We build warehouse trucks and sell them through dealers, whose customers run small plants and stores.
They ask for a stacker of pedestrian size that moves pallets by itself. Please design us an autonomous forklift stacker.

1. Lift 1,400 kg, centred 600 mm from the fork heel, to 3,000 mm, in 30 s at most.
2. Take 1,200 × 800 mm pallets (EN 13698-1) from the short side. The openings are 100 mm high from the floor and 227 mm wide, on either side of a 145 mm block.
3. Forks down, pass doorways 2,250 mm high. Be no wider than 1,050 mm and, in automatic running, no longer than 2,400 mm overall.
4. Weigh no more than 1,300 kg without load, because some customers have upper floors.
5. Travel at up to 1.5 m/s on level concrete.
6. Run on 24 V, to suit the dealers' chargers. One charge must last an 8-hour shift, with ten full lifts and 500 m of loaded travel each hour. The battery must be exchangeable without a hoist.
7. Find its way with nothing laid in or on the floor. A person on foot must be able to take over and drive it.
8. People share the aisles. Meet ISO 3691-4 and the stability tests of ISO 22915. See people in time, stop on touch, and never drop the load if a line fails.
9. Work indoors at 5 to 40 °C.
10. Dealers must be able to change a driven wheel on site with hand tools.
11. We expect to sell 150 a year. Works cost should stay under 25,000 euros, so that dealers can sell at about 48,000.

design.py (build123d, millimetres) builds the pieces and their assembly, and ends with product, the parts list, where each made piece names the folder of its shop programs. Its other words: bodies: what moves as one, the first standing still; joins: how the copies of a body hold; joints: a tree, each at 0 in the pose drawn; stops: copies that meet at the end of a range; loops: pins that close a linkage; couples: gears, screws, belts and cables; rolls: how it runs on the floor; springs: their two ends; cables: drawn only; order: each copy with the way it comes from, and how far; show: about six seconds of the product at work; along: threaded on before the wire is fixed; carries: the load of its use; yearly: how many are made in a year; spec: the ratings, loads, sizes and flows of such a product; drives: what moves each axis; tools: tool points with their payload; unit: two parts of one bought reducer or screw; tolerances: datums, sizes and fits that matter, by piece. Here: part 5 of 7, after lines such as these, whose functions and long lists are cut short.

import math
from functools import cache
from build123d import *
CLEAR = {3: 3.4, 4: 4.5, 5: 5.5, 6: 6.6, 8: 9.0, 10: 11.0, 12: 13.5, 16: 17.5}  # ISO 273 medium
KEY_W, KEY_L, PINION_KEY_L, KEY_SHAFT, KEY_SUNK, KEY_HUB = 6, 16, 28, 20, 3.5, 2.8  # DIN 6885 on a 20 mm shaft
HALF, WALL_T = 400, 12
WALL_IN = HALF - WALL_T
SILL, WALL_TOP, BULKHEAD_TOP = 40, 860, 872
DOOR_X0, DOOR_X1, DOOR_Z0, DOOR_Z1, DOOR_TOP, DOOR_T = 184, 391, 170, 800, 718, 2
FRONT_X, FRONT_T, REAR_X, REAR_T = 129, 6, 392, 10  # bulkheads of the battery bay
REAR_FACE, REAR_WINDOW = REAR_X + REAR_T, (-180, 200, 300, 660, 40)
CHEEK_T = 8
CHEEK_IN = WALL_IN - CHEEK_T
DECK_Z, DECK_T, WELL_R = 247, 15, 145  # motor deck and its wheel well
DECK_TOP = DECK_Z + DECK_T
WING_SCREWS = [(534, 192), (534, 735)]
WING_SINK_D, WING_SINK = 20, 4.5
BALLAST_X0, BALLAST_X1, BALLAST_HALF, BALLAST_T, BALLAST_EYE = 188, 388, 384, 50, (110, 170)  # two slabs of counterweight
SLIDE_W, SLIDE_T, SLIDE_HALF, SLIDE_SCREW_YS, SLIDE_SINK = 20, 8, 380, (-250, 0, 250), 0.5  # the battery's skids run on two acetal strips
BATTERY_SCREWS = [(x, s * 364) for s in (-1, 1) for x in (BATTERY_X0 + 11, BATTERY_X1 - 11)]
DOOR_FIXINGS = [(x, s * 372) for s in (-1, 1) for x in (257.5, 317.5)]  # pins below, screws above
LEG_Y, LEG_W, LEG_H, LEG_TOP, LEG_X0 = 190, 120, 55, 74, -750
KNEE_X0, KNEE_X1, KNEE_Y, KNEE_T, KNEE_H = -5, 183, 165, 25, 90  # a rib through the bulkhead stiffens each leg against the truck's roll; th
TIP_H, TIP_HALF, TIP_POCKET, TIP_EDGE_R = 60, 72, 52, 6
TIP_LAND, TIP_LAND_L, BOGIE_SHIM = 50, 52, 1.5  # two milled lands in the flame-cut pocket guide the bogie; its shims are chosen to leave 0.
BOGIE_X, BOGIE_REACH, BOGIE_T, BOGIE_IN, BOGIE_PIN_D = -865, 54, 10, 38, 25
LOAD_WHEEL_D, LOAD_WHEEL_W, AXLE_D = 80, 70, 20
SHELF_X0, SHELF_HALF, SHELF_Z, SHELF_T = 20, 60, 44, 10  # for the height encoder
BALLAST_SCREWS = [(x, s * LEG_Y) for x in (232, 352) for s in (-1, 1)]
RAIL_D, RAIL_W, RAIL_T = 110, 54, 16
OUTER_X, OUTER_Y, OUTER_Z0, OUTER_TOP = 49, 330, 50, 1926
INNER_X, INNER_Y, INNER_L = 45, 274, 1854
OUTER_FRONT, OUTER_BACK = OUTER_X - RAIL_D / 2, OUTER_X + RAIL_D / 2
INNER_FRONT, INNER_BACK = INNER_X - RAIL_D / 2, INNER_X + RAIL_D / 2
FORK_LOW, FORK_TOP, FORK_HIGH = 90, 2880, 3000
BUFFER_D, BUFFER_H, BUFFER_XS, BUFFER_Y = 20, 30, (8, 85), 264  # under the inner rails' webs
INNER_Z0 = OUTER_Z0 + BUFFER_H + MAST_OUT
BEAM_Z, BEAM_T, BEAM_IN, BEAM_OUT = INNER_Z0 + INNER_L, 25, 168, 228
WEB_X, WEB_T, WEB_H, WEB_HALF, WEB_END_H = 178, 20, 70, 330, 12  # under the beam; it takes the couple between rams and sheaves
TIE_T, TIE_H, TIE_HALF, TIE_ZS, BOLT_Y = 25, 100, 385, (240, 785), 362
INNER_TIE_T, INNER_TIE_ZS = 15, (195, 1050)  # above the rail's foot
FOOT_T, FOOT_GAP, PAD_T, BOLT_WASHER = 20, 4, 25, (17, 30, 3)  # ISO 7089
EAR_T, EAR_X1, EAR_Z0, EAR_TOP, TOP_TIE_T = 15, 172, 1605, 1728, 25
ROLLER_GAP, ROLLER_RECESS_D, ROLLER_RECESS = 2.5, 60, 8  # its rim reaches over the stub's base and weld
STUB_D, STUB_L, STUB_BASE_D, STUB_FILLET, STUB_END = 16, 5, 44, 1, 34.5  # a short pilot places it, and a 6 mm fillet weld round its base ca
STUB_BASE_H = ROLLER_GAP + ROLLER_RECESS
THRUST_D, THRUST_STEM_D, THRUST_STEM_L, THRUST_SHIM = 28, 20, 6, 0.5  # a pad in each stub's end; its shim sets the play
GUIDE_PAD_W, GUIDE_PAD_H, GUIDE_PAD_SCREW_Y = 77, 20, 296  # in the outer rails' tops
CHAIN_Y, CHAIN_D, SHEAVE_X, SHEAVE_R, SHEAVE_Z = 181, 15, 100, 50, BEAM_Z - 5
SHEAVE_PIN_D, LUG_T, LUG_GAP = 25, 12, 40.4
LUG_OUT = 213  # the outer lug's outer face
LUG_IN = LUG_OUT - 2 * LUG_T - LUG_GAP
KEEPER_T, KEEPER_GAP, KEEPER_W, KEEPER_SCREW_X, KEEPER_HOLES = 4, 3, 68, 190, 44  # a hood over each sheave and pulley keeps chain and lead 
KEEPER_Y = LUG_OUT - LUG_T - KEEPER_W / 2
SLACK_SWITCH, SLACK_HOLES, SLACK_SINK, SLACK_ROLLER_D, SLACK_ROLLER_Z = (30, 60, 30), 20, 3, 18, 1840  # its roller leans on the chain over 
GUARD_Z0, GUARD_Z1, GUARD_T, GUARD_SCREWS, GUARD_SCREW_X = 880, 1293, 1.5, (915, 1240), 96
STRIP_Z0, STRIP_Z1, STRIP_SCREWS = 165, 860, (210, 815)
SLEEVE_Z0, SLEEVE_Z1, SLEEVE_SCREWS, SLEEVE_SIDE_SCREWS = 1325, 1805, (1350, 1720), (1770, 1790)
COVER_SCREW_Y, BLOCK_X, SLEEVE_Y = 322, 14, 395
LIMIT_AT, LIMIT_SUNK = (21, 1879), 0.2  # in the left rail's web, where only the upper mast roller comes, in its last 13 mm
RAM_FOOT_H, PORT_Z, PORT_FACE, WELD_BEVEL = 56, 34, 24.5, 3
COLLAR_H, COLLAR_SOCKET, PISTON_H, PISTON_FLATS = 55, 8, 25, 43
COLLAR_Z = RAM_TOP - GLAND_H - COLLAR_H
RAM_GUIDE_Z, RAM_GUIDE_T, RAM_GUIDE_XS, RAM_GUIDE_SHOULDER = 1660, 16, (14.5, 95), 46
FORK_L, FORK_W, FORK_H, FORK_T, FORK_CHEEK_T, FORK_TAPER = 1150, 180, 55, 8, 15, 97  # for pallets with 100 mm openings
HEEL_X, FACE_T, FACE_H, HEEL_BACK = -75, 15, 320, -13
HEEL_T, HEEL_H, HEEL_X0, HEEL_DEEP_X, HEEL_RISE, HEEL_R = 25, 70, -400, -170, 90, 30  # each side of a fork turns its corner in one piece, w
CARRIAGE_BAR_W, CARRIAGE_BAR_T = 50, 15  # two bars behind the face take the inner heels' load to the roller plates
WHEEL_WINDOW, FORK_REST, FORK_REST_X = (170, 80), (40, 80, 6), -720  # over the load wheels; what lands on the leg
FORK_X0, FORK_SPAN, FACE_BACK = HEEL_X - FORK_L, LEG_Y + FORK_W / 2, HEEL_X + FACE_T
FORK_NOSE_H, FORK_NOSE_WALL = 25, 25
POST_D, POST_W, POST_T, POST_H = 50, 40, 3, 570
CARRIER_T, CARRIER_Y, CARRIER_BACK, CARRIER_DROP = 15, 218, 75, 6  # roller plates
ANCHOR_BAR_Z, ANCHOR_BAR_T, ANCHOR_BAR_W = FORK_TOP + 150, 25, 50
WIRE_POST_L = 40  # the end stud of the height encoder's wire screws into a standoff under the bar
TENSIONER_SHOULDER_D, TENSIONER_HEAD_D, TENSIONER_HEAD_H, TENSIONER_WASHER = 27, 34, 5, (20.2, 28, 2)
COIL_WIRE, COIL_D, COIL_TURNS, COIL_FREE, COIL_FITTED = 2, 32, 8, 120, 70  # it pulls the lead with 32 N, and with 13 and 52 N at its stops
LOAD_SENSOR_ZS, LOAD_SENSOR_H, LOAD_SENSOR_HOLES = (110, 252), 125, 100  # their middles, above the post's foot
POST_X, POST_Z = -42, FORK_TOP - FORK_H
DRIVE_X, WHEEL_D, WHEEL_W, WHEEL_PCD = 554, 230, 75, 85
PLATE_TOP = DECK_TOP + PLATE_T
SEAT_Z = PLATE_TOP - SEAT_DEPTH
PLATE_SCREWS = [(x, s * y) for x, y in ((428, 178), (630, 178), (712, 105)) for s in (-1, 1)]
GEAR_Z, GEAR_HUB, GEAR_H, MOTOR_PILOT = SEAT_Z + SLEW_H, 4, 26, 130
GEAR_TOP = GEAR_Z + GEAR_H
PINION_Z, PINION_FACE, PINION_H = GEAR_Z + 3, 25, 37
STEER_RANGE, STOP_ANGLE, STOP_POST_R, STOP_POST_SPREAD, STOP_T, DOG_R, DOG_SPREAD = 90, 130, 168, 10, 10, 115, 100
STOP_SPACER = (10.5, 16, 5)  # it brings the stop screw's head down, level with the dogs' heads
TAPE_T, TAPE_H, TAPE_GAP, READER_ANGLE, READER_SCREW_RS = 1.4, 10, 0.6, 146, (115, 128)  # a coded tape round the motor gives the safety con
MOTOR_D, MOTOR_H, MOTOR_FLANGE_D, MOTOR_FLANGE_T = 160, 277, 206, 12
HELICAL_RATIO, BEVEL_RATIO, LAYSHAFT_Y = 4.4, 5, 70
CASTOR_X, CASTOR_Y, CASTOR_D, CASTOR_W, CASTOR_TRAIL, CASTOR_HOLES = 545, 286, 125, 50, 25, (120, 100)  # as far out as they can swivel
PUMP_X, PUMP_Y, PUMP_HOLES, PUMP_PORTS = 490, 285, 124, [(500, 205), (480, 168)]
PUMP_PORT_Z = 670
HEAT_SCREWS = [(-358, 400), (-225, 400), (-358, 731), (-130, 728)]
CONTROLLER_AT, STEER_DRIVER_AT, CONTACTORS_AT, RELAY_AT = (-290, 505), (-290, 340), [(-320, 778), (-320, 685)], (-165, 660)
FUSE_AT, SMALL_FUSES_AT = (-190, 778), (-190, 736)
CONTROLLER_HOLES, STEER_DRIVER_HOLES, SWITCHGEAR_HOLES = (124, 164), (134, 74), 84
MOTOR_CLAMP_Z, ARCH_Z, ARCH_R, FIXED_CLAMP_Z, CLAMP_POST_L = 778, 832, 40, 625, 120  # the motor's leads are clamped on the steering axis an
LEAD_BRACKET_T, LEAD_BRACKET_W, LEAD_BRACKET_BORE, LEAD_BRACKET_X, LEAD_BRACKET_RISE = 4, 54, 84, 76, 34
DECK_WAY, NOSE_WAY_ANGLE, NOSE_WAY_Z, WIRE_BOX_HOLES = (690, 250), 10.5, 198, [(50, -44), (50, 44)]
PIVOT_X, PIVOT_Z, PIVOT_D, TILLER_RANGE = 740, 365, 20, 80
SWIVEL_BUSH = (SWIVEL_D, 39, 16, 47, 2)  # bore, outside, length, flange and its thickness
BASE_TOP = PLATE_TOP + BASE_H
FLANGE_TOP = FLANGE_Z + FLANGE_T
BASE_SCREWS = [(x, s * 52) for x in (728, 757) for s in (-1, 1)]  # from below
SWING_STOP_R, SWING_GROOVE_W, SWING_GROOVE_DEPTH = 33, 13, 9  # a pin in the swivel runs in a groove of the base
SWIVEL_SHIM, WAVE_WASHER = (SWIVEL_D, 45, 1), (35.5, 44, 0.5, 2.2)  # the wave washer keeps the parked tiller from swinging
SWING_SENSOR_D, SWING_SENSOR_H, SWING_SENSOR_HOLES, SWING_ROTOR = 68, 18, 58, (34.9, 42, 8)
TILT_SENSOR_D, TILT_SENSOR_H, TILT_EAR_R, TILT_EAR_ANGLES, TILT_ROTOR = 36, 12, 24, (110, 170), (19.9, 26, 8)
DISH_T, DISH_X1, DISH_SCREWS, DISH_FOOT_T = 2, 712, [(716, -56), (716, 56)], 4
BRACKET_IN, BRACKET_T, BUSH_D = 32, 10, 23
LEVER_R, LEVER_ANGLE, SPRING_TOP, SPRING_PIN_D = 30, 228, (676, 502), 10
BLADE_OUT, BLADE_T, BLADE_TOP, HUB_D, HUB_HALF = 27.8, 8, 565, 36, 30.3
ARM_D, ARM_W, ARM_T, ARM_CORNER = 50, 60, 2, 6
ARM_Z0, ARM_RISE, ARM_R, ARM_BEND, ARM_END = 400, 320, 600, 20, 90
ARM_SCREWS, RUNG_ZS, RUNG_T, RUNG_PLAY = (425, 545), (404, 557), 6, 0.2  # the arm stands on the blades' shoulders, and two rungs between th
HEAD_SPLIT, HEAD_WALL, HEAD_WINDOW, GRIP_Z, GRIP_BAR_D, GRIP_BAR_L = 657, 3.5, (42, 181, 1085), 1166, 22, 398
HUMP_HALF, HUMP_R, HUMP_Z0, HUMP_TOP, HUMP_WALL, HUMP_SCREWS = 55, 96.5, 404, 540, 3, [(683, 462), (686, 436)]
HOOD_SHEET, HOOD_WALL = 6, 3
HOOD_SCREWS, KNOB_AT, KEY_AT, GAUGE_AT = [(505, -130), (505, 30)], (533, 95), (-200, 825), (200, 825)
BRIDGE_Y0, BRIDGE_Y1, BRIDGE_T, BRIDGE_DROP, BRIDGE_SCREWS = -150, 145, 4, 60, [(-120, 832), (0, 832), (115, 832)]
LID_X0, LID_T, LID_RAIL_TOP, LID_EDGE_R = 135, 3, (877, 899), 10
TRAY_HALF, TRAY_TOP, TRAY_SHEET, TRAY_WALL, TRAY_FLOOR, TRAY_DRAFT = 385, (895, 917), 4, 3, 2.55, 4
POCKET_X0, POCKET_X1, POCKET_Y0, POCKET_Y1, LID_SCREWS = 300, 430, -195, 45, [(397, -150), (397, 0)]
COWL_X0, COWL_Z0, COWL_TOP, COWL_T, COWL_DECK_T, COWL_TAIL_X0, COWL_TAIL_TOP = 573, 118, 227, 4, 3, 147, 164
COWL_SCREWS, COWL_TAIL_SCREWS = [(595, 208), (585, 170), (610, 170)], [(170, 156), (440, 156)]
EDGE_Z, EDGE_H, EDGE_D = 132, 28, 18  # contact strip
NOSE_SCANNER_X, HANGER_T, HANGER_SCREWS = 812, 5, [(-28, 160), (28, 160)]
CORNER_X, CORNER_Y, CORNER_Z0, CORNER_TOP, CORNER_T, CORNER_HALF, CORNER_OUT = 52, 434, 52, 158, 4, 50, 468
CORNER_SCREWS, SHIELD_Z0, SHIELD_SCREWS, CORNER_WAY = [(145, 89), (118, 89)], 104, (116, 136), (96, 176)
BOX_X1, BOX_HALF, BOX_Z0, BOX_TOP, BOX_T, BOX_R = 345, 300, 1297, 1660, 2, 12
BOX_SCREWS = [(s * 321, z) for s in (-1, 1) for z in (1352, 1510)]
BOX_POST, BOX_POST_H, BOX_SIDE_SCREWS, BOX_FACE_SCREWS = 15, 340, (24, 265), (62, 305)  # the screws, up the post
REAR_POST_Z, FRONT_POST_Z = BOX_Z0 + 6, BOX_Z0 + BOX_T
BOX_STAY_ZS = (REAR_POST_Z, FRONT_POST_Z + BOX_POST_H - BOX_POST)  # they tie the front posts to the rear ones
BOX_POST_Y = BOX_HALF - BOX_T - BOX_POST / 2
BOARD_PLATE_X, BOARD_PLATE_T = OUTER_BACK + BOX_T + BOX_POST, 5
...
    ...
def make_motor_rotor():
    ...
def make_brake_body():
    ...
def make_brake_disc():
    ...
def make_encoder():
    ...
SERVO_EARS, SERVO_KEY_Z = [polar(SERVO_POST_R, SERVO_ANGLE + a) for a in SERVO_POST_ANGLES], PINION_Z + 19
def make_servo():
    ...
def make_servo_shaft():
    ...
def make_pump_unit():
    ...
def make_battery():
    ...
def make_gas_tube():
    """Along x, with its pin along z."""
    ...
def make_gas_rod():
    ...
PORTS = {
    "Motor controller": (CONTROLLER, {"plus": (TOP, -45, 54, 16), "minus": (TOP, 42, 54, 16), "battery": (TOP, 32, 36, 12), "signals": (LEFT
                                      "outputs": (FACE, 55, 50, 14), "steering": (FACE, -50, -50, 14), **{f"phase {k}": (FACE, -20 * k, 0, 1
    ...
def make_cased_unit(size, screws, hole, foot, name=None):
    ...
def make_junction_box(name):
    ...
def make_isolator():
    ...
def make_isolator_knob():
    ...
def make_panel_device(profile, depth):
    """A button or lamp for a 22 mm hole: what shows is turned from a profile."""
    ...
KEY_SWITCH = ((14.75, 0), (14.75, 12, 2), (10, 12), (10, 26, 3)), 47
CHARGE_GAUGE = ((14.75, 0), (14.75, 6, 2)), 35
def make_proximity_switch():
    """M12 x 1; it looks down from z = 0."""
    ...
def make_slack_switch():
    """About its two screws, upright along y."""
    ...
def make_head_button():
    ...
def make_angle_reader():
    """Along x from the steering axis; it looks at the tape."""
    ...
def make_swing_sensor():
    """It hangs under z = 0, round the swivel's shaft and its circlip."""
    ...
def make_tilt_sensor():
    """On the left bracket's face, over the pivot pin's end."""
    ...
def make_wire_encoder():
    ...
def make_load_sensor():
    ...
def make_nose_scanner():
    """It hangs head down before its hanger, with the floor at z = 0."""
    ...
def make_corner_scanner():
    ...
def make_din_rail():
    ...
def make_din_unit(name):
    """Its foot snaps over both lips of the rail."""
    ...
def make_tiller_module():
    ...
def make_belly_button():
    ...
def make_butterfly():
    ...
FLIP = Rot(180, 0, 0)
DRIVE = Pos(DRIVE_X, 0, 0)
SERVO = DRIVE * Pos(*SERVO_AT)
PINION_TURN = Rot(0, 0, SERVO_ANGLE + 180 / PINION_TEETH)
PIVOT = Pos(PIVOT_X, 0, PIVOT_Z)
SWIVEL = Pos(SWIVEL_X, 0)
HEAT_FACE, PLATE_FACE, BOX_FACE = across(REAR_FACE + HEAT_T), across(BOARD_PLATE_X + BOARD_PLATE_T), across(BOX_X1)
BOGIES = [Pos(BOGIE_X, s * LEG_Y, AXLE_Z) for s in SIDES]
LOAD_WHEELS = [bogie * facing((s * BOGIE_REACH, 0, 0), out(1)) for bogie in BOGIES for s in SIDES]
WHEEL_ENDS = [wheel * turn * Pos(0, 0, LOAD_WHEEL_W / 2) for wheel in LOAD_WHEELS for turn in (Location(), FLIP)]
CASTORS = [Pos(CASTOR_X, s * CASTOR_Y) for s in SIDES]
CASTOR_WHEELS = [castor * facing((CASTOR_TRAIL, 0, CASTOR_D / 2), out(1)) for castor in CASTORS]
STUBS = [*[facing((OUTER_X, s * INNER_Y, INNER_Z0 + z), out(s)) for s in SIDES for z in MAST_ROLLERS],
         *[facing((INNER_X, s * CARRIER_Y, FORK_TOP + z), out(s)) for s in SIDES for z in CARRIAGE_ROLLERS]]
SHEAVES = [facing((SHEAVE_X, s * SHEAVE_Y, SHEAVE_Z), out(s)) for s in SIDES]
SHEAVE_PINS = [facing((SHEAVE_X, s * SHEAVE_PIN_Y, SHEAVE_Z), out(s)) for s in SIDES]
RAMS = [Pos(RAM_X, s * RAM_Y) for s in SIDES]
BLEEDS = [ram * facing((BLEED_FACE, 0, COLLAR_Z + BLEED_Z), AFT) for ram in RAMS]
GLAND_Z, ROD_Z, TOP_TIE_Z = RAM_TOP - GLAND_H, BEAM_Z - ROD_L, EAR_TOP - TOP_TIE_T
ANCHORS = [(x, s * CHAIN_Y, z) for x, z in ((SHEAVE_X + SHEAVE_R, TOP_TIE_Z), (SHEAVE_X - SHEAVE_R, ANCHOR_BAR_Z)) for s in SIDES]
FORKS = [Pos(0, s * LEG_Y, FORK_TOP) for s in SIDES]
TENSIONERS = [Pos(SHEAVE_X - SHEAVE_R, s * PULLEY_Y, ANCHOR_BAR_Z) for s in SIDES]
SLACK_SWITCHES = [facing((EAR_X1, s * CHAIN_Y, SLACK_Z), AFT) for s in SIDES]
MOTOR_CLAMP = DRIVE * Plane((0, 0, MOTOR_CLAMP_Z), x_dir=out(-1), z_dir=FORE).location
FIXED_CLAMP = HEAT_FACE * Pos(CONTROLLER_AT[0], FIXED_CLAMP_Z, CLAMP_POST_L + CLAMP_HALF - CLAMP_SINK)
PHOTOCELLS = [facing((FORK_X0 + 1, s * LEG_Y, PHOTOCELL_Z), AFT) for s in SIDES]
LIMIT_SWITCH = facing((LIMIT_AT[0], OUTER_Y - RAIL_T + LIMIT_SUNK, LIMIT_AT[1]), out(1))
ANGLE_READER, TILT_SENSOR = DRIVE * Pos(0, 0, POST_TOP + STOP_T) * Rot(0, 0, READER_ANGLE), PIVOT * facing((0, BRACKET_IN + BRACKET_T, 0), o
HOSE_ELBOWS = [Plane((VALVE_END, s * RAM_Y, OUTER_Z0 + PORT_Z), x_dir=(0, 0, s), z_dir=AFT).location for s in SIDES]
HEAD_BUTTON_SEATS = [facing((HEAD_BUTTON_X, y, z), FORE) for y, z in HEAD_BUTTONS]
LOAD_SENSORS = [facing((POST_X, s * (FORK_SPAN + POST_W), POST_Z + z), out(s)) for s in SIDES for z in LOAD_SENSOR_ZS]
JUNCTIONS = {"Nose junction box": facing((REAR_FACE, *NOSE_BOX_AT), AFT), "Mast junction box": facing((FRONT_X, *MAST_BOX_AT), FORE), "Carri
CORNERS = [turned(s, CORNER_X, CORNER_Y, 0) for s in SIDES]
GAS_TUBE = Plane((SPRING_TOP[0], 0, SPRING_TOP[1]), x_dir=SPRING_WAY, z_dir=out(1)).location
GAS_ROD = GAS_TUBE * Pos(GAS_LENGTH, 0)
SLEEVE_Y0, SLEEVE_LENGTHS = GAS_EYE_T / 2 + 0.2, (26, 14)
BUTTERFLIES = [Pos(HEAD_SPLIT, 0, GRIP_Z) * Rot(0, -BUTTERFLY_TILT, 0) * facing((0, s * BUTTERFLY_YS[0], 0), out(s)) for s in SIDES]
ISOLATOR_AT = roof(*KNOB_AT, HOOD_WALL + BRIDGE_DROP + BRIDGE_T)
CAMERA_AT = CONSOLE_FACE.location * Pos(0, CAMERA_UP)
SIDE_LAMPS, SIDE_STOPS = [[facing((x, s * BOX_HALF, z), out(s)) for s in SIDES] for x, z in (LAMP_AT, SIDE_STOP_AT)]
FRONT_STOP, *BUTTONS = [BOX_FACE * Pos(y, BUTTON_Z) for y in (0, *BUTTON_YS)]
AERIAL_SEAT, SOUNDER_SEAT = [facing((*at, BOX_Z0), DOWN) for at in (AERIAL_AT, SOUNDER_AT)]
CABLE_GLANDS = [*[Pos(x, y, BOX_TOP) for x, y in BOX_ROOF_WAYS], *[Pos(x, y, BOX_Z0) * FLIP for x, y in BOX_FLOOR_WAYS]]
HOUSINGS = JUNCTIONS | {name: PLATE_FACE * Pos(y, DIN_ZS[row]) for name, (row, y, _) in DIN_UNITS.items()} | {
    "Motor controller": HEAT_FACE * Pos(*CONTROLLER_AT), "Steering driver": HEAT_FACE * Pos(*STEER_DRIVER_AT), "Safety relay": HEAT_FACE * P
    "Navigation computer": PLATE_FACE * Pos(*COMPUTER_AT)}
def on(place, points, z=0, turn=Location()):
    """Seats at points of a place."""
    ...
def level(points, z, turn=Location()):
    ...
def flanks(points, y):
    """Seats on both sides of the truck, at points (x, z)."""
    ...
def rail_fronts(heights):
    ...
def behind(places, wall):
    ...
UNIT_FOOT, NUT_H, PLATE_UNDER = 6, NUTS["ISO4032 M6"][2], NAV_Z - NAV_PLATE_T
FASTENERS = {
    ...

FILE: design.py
    "Axle lock screw": ("ISO4026 M6x8", [seat for bogie in BOGIES for seat in on(bogie, grid((2 * BOGIE_REACH, 2 * BOGIE_IN + BOGIE_T)), AXLE_PROFILE[2][0] + 8)]),
    "Castor screw": ("ISO4762 M10x25", level(CASTOR_SCREWS, DECK_Z - CASTOR_PLATE[2], FLIP)),
    "Ballast screw": ("ISO4762 M12x120", level(BALLAST_SCREWS, BAY_FLOOR)),
    "Slide strip screw": ("ISO10642 M5x16", level(SLIDE_SCREWS, BAY_FLOOR + SLIDE_T - SLIDE_SINK)),
    "Battery screw": ("ISO4762 M8x25", level(BATTERY_SCREWS, SKID_TOP)),
    "Door pin screw": ("ISO4762 M8x12", level(DOOR_FIXINGS, BAY_FLOOR)),
    "Door screw": ("ISO7380 M6x10", level(DOOR_FIXINGS, DOOR_TOP)),
    "Wing screw": ("ISO7380 M8x16", flanks(WING_SCREWS, HALF - WING_SINK)),
    "Hatch screw": ("ISO7380 M6x10", HATCH_SEATS),
    "Mast bolt": ("ISO4017 M16x60", on(across(FRONT_X + FRONT_T + PAD_T + BOLT_WASHER[2]), MAST_BOLTS)),  # class 10.9, on bare faces
    "Ram guide screw": ("ISO4762 M6x55", flanks([(x, RAM_GUIDE_Z) for x in RAM_GUIDE_XS], OUTER_Y + RAM_GUIDE_SHOULDER)),
    "Guide pad screw": ("ISO7380 M6x25", [facing((OUTER_X + way * RAIL_D / 2, s * GUIDE_PAD_SCREW_Y, GUIDE_PAD_Z), (way, 0, 0)) for s in SIDES for way in SIDES]),
    "Ram foot screw": ("ISO7380 M10x30", [ram * Pos(0, 0, OUTER_Z0 - FOOT_T) * FLIP for ram in RAMS]),
    "Bleed screw": ("ISO4762 M5x6", [seat * Pos(0, 0, 1) for seat in BLEEDS]),
    "Piston screw": ("ISO4762 M12x55", [ram * Pos(0, 0, ROD_Z - PISTON_H) * FLIP for ram in RAMS]),
    "Rod screw": ("ISO4762 M16x50", [ram * Pos(0, 0, BEAM_Z + BEAM_T) for ram in RAMS]),
    "Sheave lock screw": ("ISO4026 M6x16", level([(SHEAVE_X, s * (y + LUG_T / 2)) for s in SIDES for y in (LUG_IN, LUG_OUT - LUG_T)], SHEAVE_Z + SHEAVE_PIN_PROFILE[4][0] + 16)),
    "Keeper screw": ("ISO4762 M6x16", level(KEEPER_SCREWS, BEAM_Z + BEAM_T + KEEPER_T)),
    "Slack switch screw": ("ISO4762 M4x35", [seat for switch in SLACK_SWITCHES for seat in on(switch, pair(SLACK_HOLES), SLACK_SWITCH[2] - SLACK_SINK)]),
    "Anchor stop nut": ("ISO4035 M16", [Pos(anchor) * Pos(0, 0, ANCHOR_BAR_T) for anchor in ANCHORS]),
    "Anchor nut": ("ISO4032 M16", [Pos(anchor) * FLIP for anchor in ANCHORS]),
    "Anchor lock nut": ("ISO4035 M16", [Pos(anchor) * FLIP * Pos(0, 0, NUTS["ISO4032 M16"][2]) for anchor in ANCHORS]),
    "Strip screw": ("ISO7380 M6x10", rail_fronts(STRIP_SCREWS)),
    "Sleeve screw": ("ISO7380 M6x10", [*rail_fronts(SLEEVE_SCREWS), *flanks([(BLOCK_X, z) for z in SLEEVE_SIDE_SCREWS], SLEEVE_Y + 2)]),
    "Guard screw": ("ISO7380 M5x10", flanks([(GUARD_SCREW_X, z) for z in GUARD_SCREWS], OUTER_Y + GUARD_T)),
    "Switch nut": ("lock nut M12 x 1", [*[cell * Pos(0, 0, FORK_NOSE_WALL - 1) for cell in PHOTOCELLS], LIMIT_SWITCH * Pos(0, 0, RAIL_T - LIMIT_SUNK)]),
    "Height encoder screw": ("ISO4762 M6x12", level(WIRE_BOX_HOLES, SHELF_Z + SHELF_T + 4)),
    "Junction box screw": ("ISO4762 M5x10", [seat for name, box in JUNCTIONS.items() for seat in on(box, box_screws(PORTS[name][0]), 4)]),
    "Load sensor screw": ("ISO4762 M3x25", [seat for sensor in LOAD_SENSORS for seat in on(sensor, [(0, s * LOAD_SENSOR_HOLES / 2) for s in SIDES], LOAD_SENSOR[2])]),
    "Drive plate screw": ("ISO4762 M12x35", level(PLATE_SCREWS, PLATE_TOP)),
    "Slewing bearing screw": ("ISO4762 M10x40", on(DRIVE, OUTER_RING_SCREWS, GEAR_Z - SLEW_SINK)),
    "Ring gear screw": ("ISO4762 M10x80", on(DRIVE, GEAR_SCREWS, GEAR_TOP)),
    "Motor screw": ("ISO4762 M10x90", on(DRIVE, MOTOR_SCREWS, GEAR_TOP + MOTOR_FLANGE_T)),
    "Steering dog screw": ("ISO4762 M10x20", on(DRIVE, DOGS, GEAR_TOP)),  # class 12.9
    "Steering stop screw": ("ISO4762 M10x16", on(DRIVE, [STOP_SCREW_AT], POST_TOP - STOP_SPACER[2], FLIP)),  # class 12.9
    "Wheel screw": ("ISO4762 M12x25", on(DRIVE * WHEEL_AXIS, WHEEL_SCREWS, WHEEL_WEB[0], FLIP)),
    "Brake screw": ("ISO4762 M6x65", on(DRIVE, BRAKE_SCREWS, BRAKE_TOP + LEAD_BRACKET_T)),
    "Motor clamp screw": ("ISO4762 M6x40", on(MOTOR_CLAMP, pair(CLAMP_HOLES), CLAMP_HALF - CLAMP_SINK)),
    "Motor clamp nut": ("ISO4032 M6", on(MOTOR_CLAMP, pair(CLAMP_HOLES), -CLAMP_HALF - LEAD_BRACKET_T, FLIP)),
    "Fixed clamp screw": ("ISO4762 M6x30", on(FIXED_CLAMP, pair(CLAMP_HOLES), CLAMP_HALF - CLAMP_SINK)),
    "Encoder screw": ("ISO4762 M4x10", on(DRIVE, pair(ENCODER_HOLES), BRAKE_TOP + 2)),
    "Pinion lock screw": ("ISO4026 M5x10", [SERVO * PINION_TURN * facing((-KEY_SHAFT / 2 - 10, 0, PINION_Z + PINION_LOCK_Z), FORE)]),
    "Input lock screw": ("ISO4026 M6x6", [DRIVE * facing((-KEY_SHAFT / 2 - 6, 0, MOTOR_KEY_Z), FORE)]),
    "Post screw": ("ISO4762 M8x100", [*on(DRIVE, SERVO_POSTS, POST_TOP + SERVO_FLANGE_T), *on(DRIVE, STOP_POSTS, POST_TOP + STOP_T)]),
    "Angle reader screw": ("ISO4762 M4x20", on(DRIVE, READER_SCREWS, POST_TOP + STOP_T + READER[2])),
    "Pump screw": ("ISO4762 M8x20", level(PUMP_SCREWS, DECK_TOP + PUMP_FLANGE[2])),
    "Heat plate screw": ("ISO4762 M8x20", on(HEAT_FACE, HEAT_SCREWS)),
    "Driver screw": ("ISO4762 M6x16", on(HEAT_FACE, DRIVER_SCREWS, UNIT_FOOT)),
    "Tiller base screw": ("ISO4762 M10x40", level(BASE_SCREWS, DECK_TOP, FLIP)),
    "Tiller stop screw": ("ISO4762 M12x12", level(TILLER_STOPS, FLANGE_TOP)),
    "Swing sensor screw": ("ISO4762 M4x20", level(SWING_SENSOR_SCREWS, SWIVEL_FOOT + 6, FLIP)),
    "Tilt sensor screw": ("ISO4762 M4x12", [facing((x, BRACKET_IN + BRACKET_T + 3, z), out(1)) for x, z in TILT_SCREWS]),
    "Dish screw": ("ISO7380 M4x12", level(DISH_SCREWS, BASE_TOP + DISH_FOOT_T)),
    "Head button nut": ("panel nut M16 x 1", behind(HEAD_BUTTON_SEATS, HEAD_WALL)),
    "Tiller lock screw": ("ISO4026 M6x8", [PIVOT * facing((PIVOT_PIN_PROFILE[2][0] + 8, 0, 0), AFT)]),
    "Tiller arm screw": ("ISO7380 M8x10", flanks([(PIVOT_X, z) for z in ARM_SCREWS], ARM_W / 2)),
    "Neck screw": ("TAPPING 4.2x13", [facing(NECK_SEATS[s], (s, 0, 0)) for s in SIDES]),
    "Head screw": ("TAPPING 4.2x19", [facing(seat, AFT) for seat in HEAD_SEATS]),
    "Grip bar screw": ("TAPPING 4.2x13", on(across(GRIP_SEAT), [(0, GRIP_Z)])),
    "Module screw": ("TAPPING 4.2x13", on(across(MODULE_X - 3), MODULE_SCREWS, 0, FLIP)),
    "Spring cover screw": ("ISO7380 M4x20", flanks(HUMP_SCREWS, HUMP_HALF)),
    "Bridge screw": ("ISO4762 M6x12", on(across(REAR_FACE + BRIDGE_T), BRIDGE_SCREWS)),
    "Isolator screw": ("ISO4762 M5x12", on(ISOLATOR_AT, pair(ISOLATOR_HOLES), BRIDGE_T)),
    "Standoff nut": ("ISO4032 M6", [roof(x, y, HOOD_WALL + BRIDGE_DROP + BRIDGE_T) * FLIP for x, y in HOOD_SCREWS]),
    "Hood screw": ("ISO7380 M6x16", [roof(x, y, -HOOD_WASHER[2]) for x, y in HOOD_SCREWS]),
    "Lid screw": ("ISO7380 M5x16", level(LID_SCREWS, BULKHEAD_TOP + LID_T + TRAY_FLOOR)),
    "Cowl screw": ("ISO7380 M8x12", flanks(COWL_SCREWS, HALF + COWL_T)),
    "Cowl tail screw": ("ISO7380 M5x12", flanks(COWL_TAIL_SCREWS, HALF + COWL_T)),
    "Nose scanner screw": ("ISO4762 M5x12", on(across(NOSE_SCANNER_X), HANGER_SCREWS, 0, FLIP)),
    "Corner bracket screw": ("ISO7380 M6x16", flanks(CORNER_SCREWS, HALF + CORNER_T)),
    "Corner scanner screw": ("ISO7380 M4x10", [seat for corner in CORNERS for seat in on(corner, pair(32), CORNER_TOP)]),
    "Shield screw": ("ISO7380 M4x8", flanks([(CORNER_X, z) for z in SHIELD_SCREWS], CORNER_OUT)),
    "Box screw": ("ISO4762 M8x16", on(across(OUTER_BACK + BOX_T), BOX_SCREWS)),

    "Box cover screw": ("ISO7380 M5x12", flanks([(REAR_POST_X, REAR_POST_Z + z) for z in BOX_SIDE_SCREWS], BOX_HALF)),
    "Box front screw": ("ISO7380 M5x12", on(BOX_FACE, PANEL_SCREWS)),
    "Mounting plate screw": ("ISO4762 M5x16", on(PLATE_FACE, PLATE_POST_SCREWS)),
    "Display screw": ("ISO4762 M4x8", on(BOX_FACE, FRONT_SCREWS, -BOX_T, FLIP)),
    "Computer screw": ("ISO4762 M4x8", on(PLATE_FACE, grid(COMPUTER_HOLES, COMPUTER_AT), 3)),
    "Rail screw": ("ISO4762 M4x6", on(PLATE_FACE, DIN_SCREWS, DIN_T)),
    "Board screw": ("ISO4762 M3x6", on(PLATE_FACE, grid(BOARD_HOLES, BOARD_AT), BOARD_STANDOFF + BOARD_T)),
    "Box panel nut": ("panel nut M22 x 1.5", behind([*SIDE_LAMPS, *SIDE_STOPS, FRONT_STOP, *BUTTONS, AERIAL_SEAT, SOUNDER_SEAT], BOX_T)),
    "Gland nut": ("panel nut M20 x 1.5", behind(CABLE_GLANDS, BOX_T)),
    "Hood panel nut": ("panel nut M22 x 1.5", behind([hood_seat(*KEY_AT), hood_seat(*GAUGE_AT)], HOOD_WALL + 0.05)),
    "Console screw": ("ISO4762 M8x20", level(CONSOLE_SCREWS, EAR_TOP + CONSOLE_FOOT_T)),
    "Levelling screw": ("ISO4017 M6x60", level(NAV_POSTS, CONSOLE_TOP - CONSOLE_T, FLIP)),
    "Console nut": ("ISO4032 M6", level(NAV_POSTS, CONSOLE_TOP)),
    "Lower levelling nut": ("ISO4032 M6", level(NAV_POSTS, PLATE_UNDER - NUT_H)),
    "Upper levelling nut": ("ISO4032 M6", level(NAV_POSTS, NAV_Z)),
    "Navigation scanner screw": ("ISO4762 M5x12", level(grid((NAV_HOLES, NAV_HOLES), (NAV_X, 0)), PLATE_UNDER, FLIP)),
    "Camera screw": ("ISO4762 M4x25", on(CAMERA_AT, pair(CAMERA_HOLES), CAMERA[2] - CAMERA_SINK)),
    "Spot bracket screw": ("ISO4762 M5x12", level(SPOT_SCREWS, CONSOLE_TOP + CONSOLE_T)),
    "Spot bracket nut": ("ISO4032 M5", level(SPOT_SCREWS, CONSOLE_TOP - CONSOLE_T, FLIP)),
    "Spot lamp screw": ("ISO4762 M6x12", flanks([SPOT_AT], SPOT_HALF + CONSOLE_T)),
}


def fasteners(name):
    standard, seats = FASTENERS[name]
    part = make_nut(standard) if standard in NUTS else make_screw(standard)
    return [seat * part for seat in seats]


def each(places, part):
    return [place * part for place in places]


def both_flanks(inner, thickness, place=Location()):
    return [place * flank(s, inner, thickness) for s in SIDES]


def both_ways(z):
    """A piece that is drawn for the +y side about its middle; on the other it stands upside down."""
    return [Pos(0, 0, z) * FLIP, Pos(0, 0, z)]


if __name__ == "__main__":
    assembly = Compound(children=[
        *each(both_flanks(WALL_IN, WALL_T), make_side_wall()),  # Side wall
        across(FRONT_X) * make_front_bulkhead(),  # Front bulkhead-1
        *each(on(across(FRONT_X + FRONT_T), MAST_BOLTS), make_mast_pad()),  # Mast pad
        *each(on(across(OUTER_BACK), pair(2 * BOLT_Y, (0, TIE_ZS[1] - TIE_H / 2))), make_mast_ledge()),  # Mast ledge
        *each(on(across(FRONT_X + FRONT_T + PAD_T), MAST_BOLTS), make_ring(*BOLT_WASHER)),  # Mast washer
        across(REAR_X) * make_rear_bulkhead(),  # Rear bulkhead-1
        *each(both_flanks(CHEEK_IN, CHEEK_T), make_cheek()),  # Cheek
        Location() * make_nose(),  # Nose-1
        Location() * make_nose_hatch(),  # Nose hatch-1
        Pos(0, 0, DECK_Z) * make_deck(),  # Deck-1
        *each([Pos(0, s * LEG_Y, LEG_TOP) for s in SIDES], make_leg()),  # Leg
        *each(both_flanks(KNEE_Y, KNEE_T, Pos(0, 0, LEG_TOP)), make_leg_knee()),  # Leg knee
        *each(BOGIES, make_leg_tip()),  # Leg tip
        Pos(0, 0, SHELF_Z) * make_encoder_shelf(),  # Encoder shelf-1
        flank(-1, WALL_IN, WALL_T) * make_wing(-1),  # Right wing-1
        flank(1, WALL_IN, WALL_T) * make_wing(1),  # Left wing-1
        *each([Pos(0, 0, LEG_TOP + k * BALLAST_T) for k in range(2)], make_ballast()),  # Ballast
        *each([Pos(x, 0, BAY_FLOOR) for x in SLIDE_XS], make_slide_strip()),  # Slide strip
        *each([turned(s, DOOR_X, HALF, DOOR_FOOT) for s in SIDES], make_battery_door()),  # Battery door
        Location() * make_battery(),  # Battery-1
        *each([place for bogie in BOGIES for place in both_flanks(BOGIE_IN, BOGIE_T, bogie)], make_bogie_plate()),  # Bogie plate
        *each([bogie * facing((0, -TIP_HALF, 0), out(1)) for bogie in BOGIES], make_bogie_pin()),  # Bogie pin
        *each([wheel * Pos(0, 0, -BOGIE_IN - BOGIE_T) for wheel in LOAD_WHEELS], make_wheel_axle()),  # Wheel axle
        *each(LOAD_WHEELS, make_load_wheel()),  # Load wheel
        *each(LOAD_WHEELS, make_tread(LOAD_WHEEL_D, LOAD_WHEEL_W, TREAD_T)),  # Load wheel tread
        *each([end * Pos(0, 0, -WHEEL_BEARING[3]) for end in WHEEL_ENDS], make_outer_ring(WHEEL_BEARING)),  # Wheel bearing outer ring
        *each([end * Pos(0, 0, -WHEEL_BEARING[3]) for end in WHEEL_ENDS], make_inner_ring(WHEEL_BEARING)),  # Wheel bearing inner ring
        *each(WHEEL_ENDS, make_ring(AXLE_D, 28, SHIM_T)),  # Wheel shim
        *each([bogie * facing((0, s * (BOGIE_IN + BOGIE_T), 0), out(s)) for bogie in BOGIES for s in SIDES], make_ring(BOGIE_PIN_D, 35, BOGIE_SHIM)),  # Bogie shim
        *each(CASTORS, make_castor_plate()),  # Castor plate
        *each(CASTORS, make_castor_fork()),  # Castor fork
        *each(CASTOR_WHEELS, make_castor_wheel()),  # Castor wheel
        *each(CASTOR_WHEELS, make_tread(CASTOR_D, CASTOR_W, 1.5 * TREAD_T)),  # Castor tread

        turned(1, OUTER_X, -OUTER_Y, OUTER_Z0) * make_outer_rail(-1),  # Right outer rail-1
        turned(-1, OUTER_X, -OUTER_Y, OUTER_Z0) * make_outer_rail(1),  # Left outer rail-1
        *each(both_ways(OUTER_Z0 - FOOT_T / 2), make_mast_foot()),  # Mast foot
        *each([across(OUTER_BACK) * Pos(0, z) for z in TIE_ZS], make_mast_tie()),  # Mast tie
        *each(both_flanks(OUTER_Y - EAR_T, EAR_T), make_mast_ear()),  # Mast ear
        Pos(0, 0, TOP_TIE_Z) * make_top_tie(),  # Top tie-1
        *each([place * Pos(0, OUTER_Y) for place in both_ways(RAM_GUIDE_Z)], make_ram_guide()),  # Ram guide
        *each([place * Pos(OUTER_X, OUTER_Y - RAIL_T) for place in both_ways(GUIDE_PAD_Z)], make_guide_pad()),  # Guide pad
        *each([Plane((BLOCK_X, s * OUTER_Y, sum(SLEEVE_SIDE_SCREWS) / 2), x_dir=out(s), z_dir=AFT).location for s in SIDES], make_sleeve_block()),  # Sleeve block
        *each(both_ways((STRIP_Z0 + STRIP_Z1) / 2), make_ram_strip()),  # Ram strip
        Location() * make_ram_sleeve(-1),  # Right ram sleeve-1
        Location() * make_ram_sleeve(1),  # Left ram sleeve-1
        Location() * make_mast_guard(),  # Mast guard-1
        *each([Pos(x, s * BUFFER_Y, OUTER_Z0) for s in SIDES for x in BUFFER_XS], make_buffer()),  # Buffer
        *each([ram * Pos(0, 0, OUTER_Z0) for ram in RAMS], make_ram_foot()),  # Ram foot
        *each([ram * Pos(0, 0, OUTER_Z0 + RAM_FOOT_H) for ram in RAMS], make_ram_tube()),  # Ram tube
        *each([ram * Pos(0, 0, COLLAR_Z) for ram in RAMS], make_ram_collar()),  # Ram collar
        *each(BLEEDS, make_ring(5.2, 9, 1)),  # Bleed washer
        *each([ram * Pos(0, 0, GLAND_Z) for ram in RAMS], make_ram_gland()),  # Ram gland
        *each([ram * Pos(0, 0, GLAND_Z - O_RING_ROOM / 2) for ram in RAMS], make_o_ring()),  # Gland O-ring
        *each([ram * Pos(0, 0, GLAND_Z + SEAL_Z + 1) for ram in RAMS], make_rod_seal()),  # Rod seal
        *each([ram * Pos(0, 0, GLAND_Z + WIPER_Z) for ram in RAMS], make_rod_wiper()),  # Rod wiper
        *each([ram * Pos(0, 0, ROD_Z) for ram in RAMS], make_ram_rod()),  # Ram rod
        *each([ram * Pos(0, 0, ROD_Z - PISTON_H) for ram in RAMS], make_ram_piston()),  # Ram piston
        *each([ram * facing((PORT_FACE, 0, OUTER_Z0 + PORT_Z), AFT) for ram in RAMS], make_burst_valve()),  # Burst valve
        *each(HOSE_ELBOWS, make_hose_elbow()),  # Hose elbow
        *each(level(PUMP_PORTS, PUMP_PORT_Z), make_hose_fitting()),  # Hose fitting

        turned(1, INNER_X, -INNER_Y, INNER_Z0) * make_inner_rail(-1),  # Right inner rail-1
        turned(-1, INNER_X, -INNER_Y, INNER_Z0) * make_inner_rail(1),  # Left inner rail-1
        *each([across(INNER_BACK - INNER_TIE_T) * Pos(0, INNER_Z0 + z) for z in INNER_TIE_ZS], make_inner_tie()),  # Inner tie
        Pos(0, 0, BEAM_Z) * make_top_beam(),  # Top beam-1
        across(WEB_X) * Pos(0, BEAM_Z) * make_top_web(),  # Top web-1
        *each([Pos(SHEAVE_X, 0, SHEAVE_Z) * flank(s, y, LUG_T) for s in SIDES for y in (LUG_IN, LUG_OUT - LUG_T)], make_sheave_lug()),  # Sheave lug
        *each(STUBS, make_stub_pin()),  # Stub pin
        *each([stub * Pos(0, 0, STUB_BASE_H) for stub in STUBS], make_roller_hub()),  # Roller hub
        *each([stub * Pos(0, 0, ROLLER_GAP) for stub in STUBS], make_roller_tyre()),  # Roller
        *each([stub * Pos(0, 0, STUB_END) for stub in STUBS], make_ring(THRUST_STEM_D + 0.2, THRUST_D, THRUST_SHIM)),  # Thrust shim
        *each([stub * Pos(0, 0, STUB_END + THRUST_SHIM) for stub in STUBS], make_thrust_pad()),  # Thrust pad
        *each([stub * Pos(0, 0, CLIP_Z) for stub in STUBS], make_circlip()),  # Roller circlip
        *each(SHEAVES, make_sheave()),  # Sheave
        *each([sheave * Pos(0, 0, k * SHEAVE_BEARING[3]) for sheave in SHEAVES for k in range(2)], make_outer_ring(SHEAVE_BEARING)),  # Sheave bearing outer ring
        *each([sheave * Pos(0, 0, k * SHEAVE_BEARING[3]) for sheave in SHEAVES for k in range(2)], make_inner_ring(SHEAVE_BEARING)),  # Sheave bearing inner ring
        *each([sheave * Pos(0, 0, z) for sheave in SHEAVES for z in (-SHIM_T, SHEAVE_SEAT)], make_ring(SHEAVE_PIN_D, 35, SHIM_T)),  # Sheave shim
        *each(SHEAVE_PINS, make_sheave_pin()),  # Sheave pin
        *each([pin * Pos(0, 0, 0.3) for pin in SHEAVE_PINS], make_cable_pulley()),  # Cable pulley
        *each([Pos(anchor) for anchor in ANCHORS], make_chain_anchor()),  # Chain anchor
        *each([Pos(SHEAVE_X, s * KEEPER_Y, SHEAVE_Z) for s in SIDES], make_chain_keeper()),  # Chain keeper
        *each(SLACK_SWITCHES, make_slack_switch()),  # Slack chain switch

        *each([place * Pos(0, LEG_Y) for place in both_ways(FORK_TOP - FORK_T / 2)], make_fork_top()),  # Fork top
        *each([fork * Pos(FORK_REST_X, 0, -FORK_T - FORK_REST[2]) for fork in FORKS], make_fork_rest()),  # Fork rest
        *each([place for fork in FORKS for place in both_flanks(FORK_W / 2 - FORK_CHEEK_T, FORK_CHEEK_T, fork)], make_fork_cheek()),  # Fork cheek
        *each([place for fork in FORKS for place in both_flanks(FORK_W / 2 - HEEL_T, HEEL_T, fork)], make_fork_heel()),  # Fork heel
        *each([Pos(0, s * (CARRIER_Y + HEEL_BLOCK_W / 2), FORK_TOP) for s in SIDES], make_heel_block()),  # Heel block
        *each([fork * Pos(0, 0, -FORK_T - FORK_NOSE_H) for fork in FORKS], make_fork_nose()),  # Fork nose
        across(HEEL_X) * make_carriage_face(),  # Carriage face-1
        *each(both_flanks(CARRIER_Y - CARRIER_T, CARRIER_T, Pos(0, 0, FORK_TOP)), make_roller_plate()),  # Roller plate
        Pos(FACE_BACK, 0, FORK_TOP + FACE_H - CARRIAGE_BAR_T) * make_upper_carriage_bar(),  # Upper carriage bar-1
        Pos(FACE_BACK, 0, FORK_TOP) * make_lower_carriage_bar(),  # Lower carriage bar-1
        Pos(SHEAVE_X - SHEAVE_R, 0, ANCHOR_BAR_Z) * make_anchor_bar(),  # Anchor bar-1
        *each(TENSIONERS, make_lead_tensioner()),  # Lead tensioner
        *each([tube * Pos(0, 0, -COIL_FITTED) for tube in TENSIONERS], make_tensioner_spring()),  # Tensioner spring
        *each([tube * Pos(0, 0, TENSIONER_TOP) for tube in TENSIONERS], make_ring(*TENSIONER_WASHER)),  # Tensioner washer
        *each([turned(s, POST_X, FORK_SPAN + POST_W / 2, POST_Z) for s in SIDES], make_backrest_post()),  # Backrest post
        Pos(POST_X, 0, POST_Z + POST_H - POST_W / 2 - 10) * Plane.XZ.offset(-FORK_SPAN).location * make_backrest_rail(),  # Backrest rail-1
        *each([Pos(POST_X, s * (FORK_SPAN + POST_W / 2), POST_Z + POST_H) for s in SIDES], make_post_plug()),  # Post plug
        *each(LOAD_SENSORS, make_load_sensor()),  # Load sensor
        *each(PHOTOCELLS, make_proximity_switch()),  # Fork photocell
        HOUSINGS["Nose junction box"] * make_junction_box("Nose junction box"),  # Nose junction box-1
        HOUSINGS["Mast junction box"] * make_junction_box("Mast junction box"),  # Mast junction box-1
        HOUSINGS["Carriage IO box"] * make_junction_box("Carriage IO box"),  # Carriage IO box-1
        Pos(WIRE_BOX_HOLES[0][0], 0, SHELF_Z + SHELF_T) * make_wire_encoder(),  # Height encoder-1
        Pos(WIRE_BOX_HOLES[0][0], 0, ANCHOR_BAR_Z) * FLIP * make_standoff(6, 10, WIRE_POST_L, 10),  # Wire standoff-1
        LIMIT_SWITCH * make_proximity_switch(),  # Limit switch-1

        DRIVE * Pos(0, 0, DECK_TOP) * make_drive_plate(),  # Drive plate-1
        DRIVE * Pos(0, 0, SEAT_Z) * make_slewing_outer(),  # Slewing bearing outer ring-1
        DRIVE * Pos(0, 0, SEAT_Z) * make_slewing_inner(),  # Slewing bearing inner ring-1
        DRIVE * Pos(0, 0, GEAR_Z) * make_ring_gear(),  # Ring gear-1
        DRIVE * make_gearbox(),  # Gearbox-1
        DRIVE * make_gearbox_input(),  # Gearbox input-1
        DRIVE * Pos(0, LAYSHAFT_Y) * make_gearbox_layshaft(),  # Gearbox layshaft-1
        DRIVE * WHEEL_AXIS * make_gearbox_output(),  # Gearbox output-1
        *each([DRIVE * WHEEL_AXIS * Pos(0, 0, y) for y in OUTPUT_BEARINGS], make_ring(*TAPER_BEARING)),  # Gearbox wheel bearing
        *each([DRIVE * Pos(0, LAYSHAFT_Y, z) for z in LAYSHAFT_BEARINGS], make_ring(*LAYSHAFT_BEARING)),  # Gearbox layshaft bearing
        DRIVE * WHEEL_AXIS * Pos(0, 0, GEARBOX_FACE_Y - 5) * make_ring(OUTPUT_D, TAPER_BEARING[1], 7),  # Gearbox seal-1
        DRIVE * WHEEL_AXIS * make_wheel_rim(),  # Drive wheel-1
        DRIVE * WHEEL_AXIS * make_tread(WHEEL_D, WHEEL_W, TYRE_T),  # Drive tyre-1
        DRIVE * make_motor_stator(),  # Traction motor stator-1
        DRIVE * make_motor_rotor(),  # Traction motor rotor-1
        *each([DRIVE * key_seat(MOTOR_KEY_Z), DRIVE * key_seat(BRAKE_KEY_Z)], make_key()),  # Key
        SERVO * PINION_TURN * key_seat(SERVO_KEY_Z) * make_key(PINION_KEY_L),  # Pinion key-1
        DRIVE * Pos(0, 0, MOTOR_TOP) * make_brake_body(),  # Brake-1
        DRIVE * Pos(0, 0, MOTOR_TOP) * make_brake_disc(),  # Brake disc-1
        DRIVE * Pos(0, 0, BRAKE_TOP) * make_encoder(),  # Motor encoder-1
        DRIVE * Pos(0, 0, BRAKE_TOP) * make_lead_bracket(),  # Lead bracket-1
        *each([clamp * turn for clamp in (MOTOR_CLAMP, FIXED_CLAMP) for turn in (FLIP, Location())], make_clamp_half()),  # Lead clamp half
        *each(on(HEAT_FACE, CLAMP_POSTS), make_standoff(6, 10, CLAMP_POST_L, 10)),  # Clamp standoff
        *each(on(DRIVE, [*SERVO_POSTS, *STOP_POSTS], PLATE_TOP), make_steering_post()),  # Steering post
        SERVO * make_servo(),  # Steering servo-1
        SERVO * PINION_TURN * make_servo_shaft(),  # Steering servo shaft-1
        SERVO * PINION_TURN * Pos(0, 0, PINION_Z) * make_pinion(),  # Pinion-1
        DRIVE * Pos(0, 0, POST_TOP) * make_stop_arm(),  # Stop arm-1

        DRIVE * Pos(*STOP_SCREW_AT, POST_TOP) * FLIP * make_ring(*STOP_SPACER),  # Stop spacer-1
        DRIVE * Pos(0, 0, POST_TOP + STOP_T + (READER[2] - TAPE_H) / 2) * make_ring(MOTOR_D + 0.1, MOTOR_D + 2 * TAPE_T, TAPE_H),  # Angle tape-1
        ANGLE_READER * make_angle_reader(),  # Angle reader-1
        Location() * make_pump_unit(),  # Pump unit-1
        across(REAR_FACE) * make_heat_plate(),  # Heat plate-1
        HOUSINGS["Motor controller"] * make_cased_unit(CONTROLLER, grid(CONTROLLER_HOLES), CLEAR[6], UNIT_FOOT, "Motor controller"),  # Motor controller-1
        HOUSINGS["Steering driver"] * make_cased_unit(STEER_DRIVER, grid(STEER_DRIVER_HOLES), CLEAR[6], UNIT_FOOT, "Steering driver"),  # Steering driver-1
        *each(on(HEAT_FACE, CONTACTORS_AT), make_cased_unit(CONTACTOR, pair(SWITCHGEAR_HOLES), CLEAR[6], UNIT_FOOT)),  # Main contactor
        HOUSINGS["Safety relay"] * make_cased_unit(SAFETY_RELAY, pair(SWITCHGEAR_HOLES), CLEAR[6], UNIT_FOOT, "Safety relay"),  # Safety relay-1
        HEAT_FACE * Pos(*FUSE_AT) * make_cased_unit(FUSE_HOLDER, pair(SWITCHGEAR_HOLES), CLEAR[6], UNIT_FOOT),  # Main fuse-1
        HEAT_FACE * Pos(*SMALL_FUSES_AT) * make_cased_unit(FUSE_HOLDER, pair(SWITCHGEAR_HOLES), CLEAR[6], UNIT_FOOT),  # Control fuses-1

        Pos(0, 0, PLATE_TOP) * make_tiller_base(),  # Tiller base-1
        *each([SWIVEL * Pos(0, 0, BASE_TOP), SWIVEL * Pos(0, 0, PLATE_TOP) * FLIP], make_bush(*SWIVEL_BUSH)),  # Swivel bush
        SWIVEL * make_tiller_swivel(),  # Tiller swivel-1
        SWIVEL * Pos(SWING_STOP_R, 0, BASE_TOP - SWING_GROOVE_DEPTH + 2) * make_swing_stop_pin(),  # Swing stop pin-1
        *each([SWIVEL * Pos(0, 0, z) for z in (WAVE_TOP, WAVE_Z - SWIVEL_SHIM[2])], make_ring(*SWIVEL_SHIM)),  # Swivel shim
        SWIVEL * Pos(0, 0, WAVE_Z) * make_wave_washer(),  # Wave washer-1
        SWIVEL * Pos(0, 0, SWIVEL_CLIP_Z) * make_circlip(),  # Swivel circlip-1
        SWIVEL * Pos(0, 0, PLATE_TOP) * make_swing_sensor(),  # Swing sensor-1
        SWIVEL * Pos(0, 0, SWIVEL_FOOT + 1) * make_ring(*SWING_ROTOR),  # Swing sensor rotor-1
        Location() * make_tiller_dish(),  # Tiller dish-1
        *each(both_flanks(BRACKET_IN, BRACKET_T), make_tiller_bracket()),  # Tiller bracket
        *each([PIVOT * facing((0, s * BRACKET_IN, 0), out(-s)) for s in SIDES], make_bush(PIVOT_D, BUSH_D, BRACKET_T + 1.5, 30, 1.5)),  # Tiller bush
        *each(both_flanks(BLADE_OUT - BLADE_T, BLADE_T, PIVOT), make_tiller_blade()),  # Tiller blade
        *each([Pos(PIVOT_X, 0, z) for z in RUNG_ZS], make_tiller_rung()),  # Tiller rung
        PIVOT * facing((0, -HUB_HALF, 0), out(1)) * make_tiller_hub(),  # Tiller hub-1
        PIVOT * facing((0, -BRACKET_IN - BRACKET_T, 0), out(1)) * make_tiller_pin(),  # Tiller pin-1
        GAS_TUBE * make_gas_tube(),  # Gas spring tube-1
        GAS_ROD * make_gas_rod(),  # Gas spring rod-1
        GAS_TUBE * Pos(0, 0, -40) * make_dowel(80),  # Upper spring pin-1
        GAS_ROD * Pos(0, 0, -27.5) * make_dowel(55),  # Lower spring pin-1
        *each([GAS_TUBE * turn * Pos(0, 0, SLEEVE_Y0) for turn in (FLIP, Location())], make_ring(SPRING_PIN_D + 0.2, 15, SLEEVE_LENGTHS[0])),  # Upper spacer
        *each([GAS_ROD * turn * Pos(0, 0, SLEEVE_Y0) for turn in (FLIP, Location())], make_ring(SPRING_PIN_D + 0.2, 15, SLEEVE_LENGTHS[1])),  # Lower spacer
        TILT_SENSOR * make_tilt_sensor(),  # Tilt sensor-1
        TILT_SENSOR * Pos(0, 0, 0.5) * make_ring(*TILT_ROTOR),  # Tilt sensor rotor-1
        Location() * make_spring_cover(),  # Spring cover-1
        Pos(PIVOT_X, 0, ARM_Z0) * make_tiller_arm(),  # Tiller arm-1
        Location() * make_head_back(),  # Head back-1
        Location() * make_head_face(),  # Head face-1
        Location() * make_tiller_module(),  # Tiller module-1
        Pos(HEAD_SPLIT, 0, HEAD_TOP) * make_belly_button(),  # Belly button-1
        facing((HEAD_SPLIT, 0, GRIP_Z), out(1)) * make_grip_bar(),  # Grip bar-1
        *each(flanks([(HEAD_SPLIT, GRIP_Z)], GRIP_YS[0]), make_ring(GRIP_BAR_D - 0.5, GRIP_D, GRIP_YS[1] - GRIP_YS[0])),  # Grip
        *each(BUTTERFLIES, make_butterfly()),  # Butterfly
        *each(HEAD_BUTTON_SEATS, make_head_button()),  # Head button

        Location() * make_hood_bridge(),  # Hood bridge-1
        *each([roof(x, y, HOOD_WALL + BRIDGE_DROP) for x, y in HOOD_SCREWS], make_standoff(6, 10, BRIDGE_DROP, 10)),  # Hood standoff
        *each([roof(x, y) for x, y in HOOD_SCREWS], make_ring(*HOOD_WASHER)),  # Hood washer
        ISOLATOR_AT * make_isolator(),  # Isolator-1
        roof(*KNOB_AT, -KNOB_GAP) * make_isolator_knob(),  # Isolator knob-1
        Location() * make_hood(),  # Hood-1
        hood_seat(*KEY_AT) * make_panel_device(*KEY_SWITCH),  # Key switch-1
        hood_seat(*GAUGE_AT) * make_panel_device(*CHARGE_GAUGE),  # Charge gauge-1
        Pos(0, 0, BULKHEAD_TOP) * make_lid_plate(),  # Lid plate-1
        flank(-1, WALL_IN, WALL_T) * make_lid_rail(-1),  # Right lid rail-1
        flank(1, WALL_IN, WALL_T) * make_lid_rail(1),  # Left lid rail-1
        Pos(0, 0, BULKHEAD_TOP + LID_T) * make_lid_tray(),  # Lid tray-1
        Location() * make_cowl_band(),  # Cowl band-1
        Pos(0, 0, COWL_TOP - COWL_DECK_T) * make_cowl_deck(),  # Cowl deck-1
        across(NOSE_SCANNER_X) * make_scanner_hanger(),  # Scanner hanger-1
        Pos(NOSE_SCANNER_X + HANGER_T, 0) * make_nose_scanner(),  # Nose scanner-1
        Pos(0, 0, EDGE_Z) * make_contact_strip(),  # Contact strip-1
        Location() * make_corner_bracket(-1),  # Right corner bracket-1
        Location() * make_corner_bracket(1),  # Left corner bracket-1
        *each(CORNERS, make_corner_shield()),  # Corner shield
        *each(CORNERS, make_corner_scanner()),  # Corner scanner

        Location() * make_box_tray(),  # Box tray-1
        *each([Pos(x, s * BOX_POST_Y, z) for x, z in ((REAR_POST_X, REAR_POST_Z), (FRONT_POST_X, FRONT_POST_Z)) for s in SIDES], make_box_post()),  # Box post
        *each([across(REAR_POST_X + BOX_POST / 2) * Pos(s * BOX_POST_Y, z + BOX_POST / 2) for z in BOX_STAY_ZS for s in SIDES], make_box_stay()),  # Box stay
        Location() * make_box_cover(),  # Box cover-1
        across(BOX_X1 - BOX_T) * make_box_front(),  # Box front-1
        across(BOARD_PLATE_X) * make_mounting_plate(),  # Mounting plate-1
        HOUSINGS["Navigation computer"] * make_cased_unit(COMPUTER, grid(COMPUTER_HOLES), CLEAR[4], 3, "Navigation computer"),  # Navigation computer-1
        *each(on(PLATE_FACE, grid(BOARD_HOLES, BOARD_AT)), make_standoff(3, 5.5, BOARD_STANDOFF, 5)),  # Board standoff
        PLATE_FACE * Pos(*BOARD_AT, BOARD_STANDOFF) * make_io_board(),  # IO board-1
        *each([PLATE_FACE * Pos(DIN_Y, z) for z in DIN_ZS], make_din_rail()),  # DIN rail
        HOUSINGS["Terminal strip"] * make_din_unit("Terminal strip"),  # Terminal strip-1
        HOUSINGS["Converter"] * make_din_unit("Converter"),  # Converter-1
        HOUSINGS["Safety controller"] * make_din_unit("Safety controller"),  # Safety controller-1
        HOUSINGS["Network switch"] * make_din_unit("Network switch"),  # Network switch-1
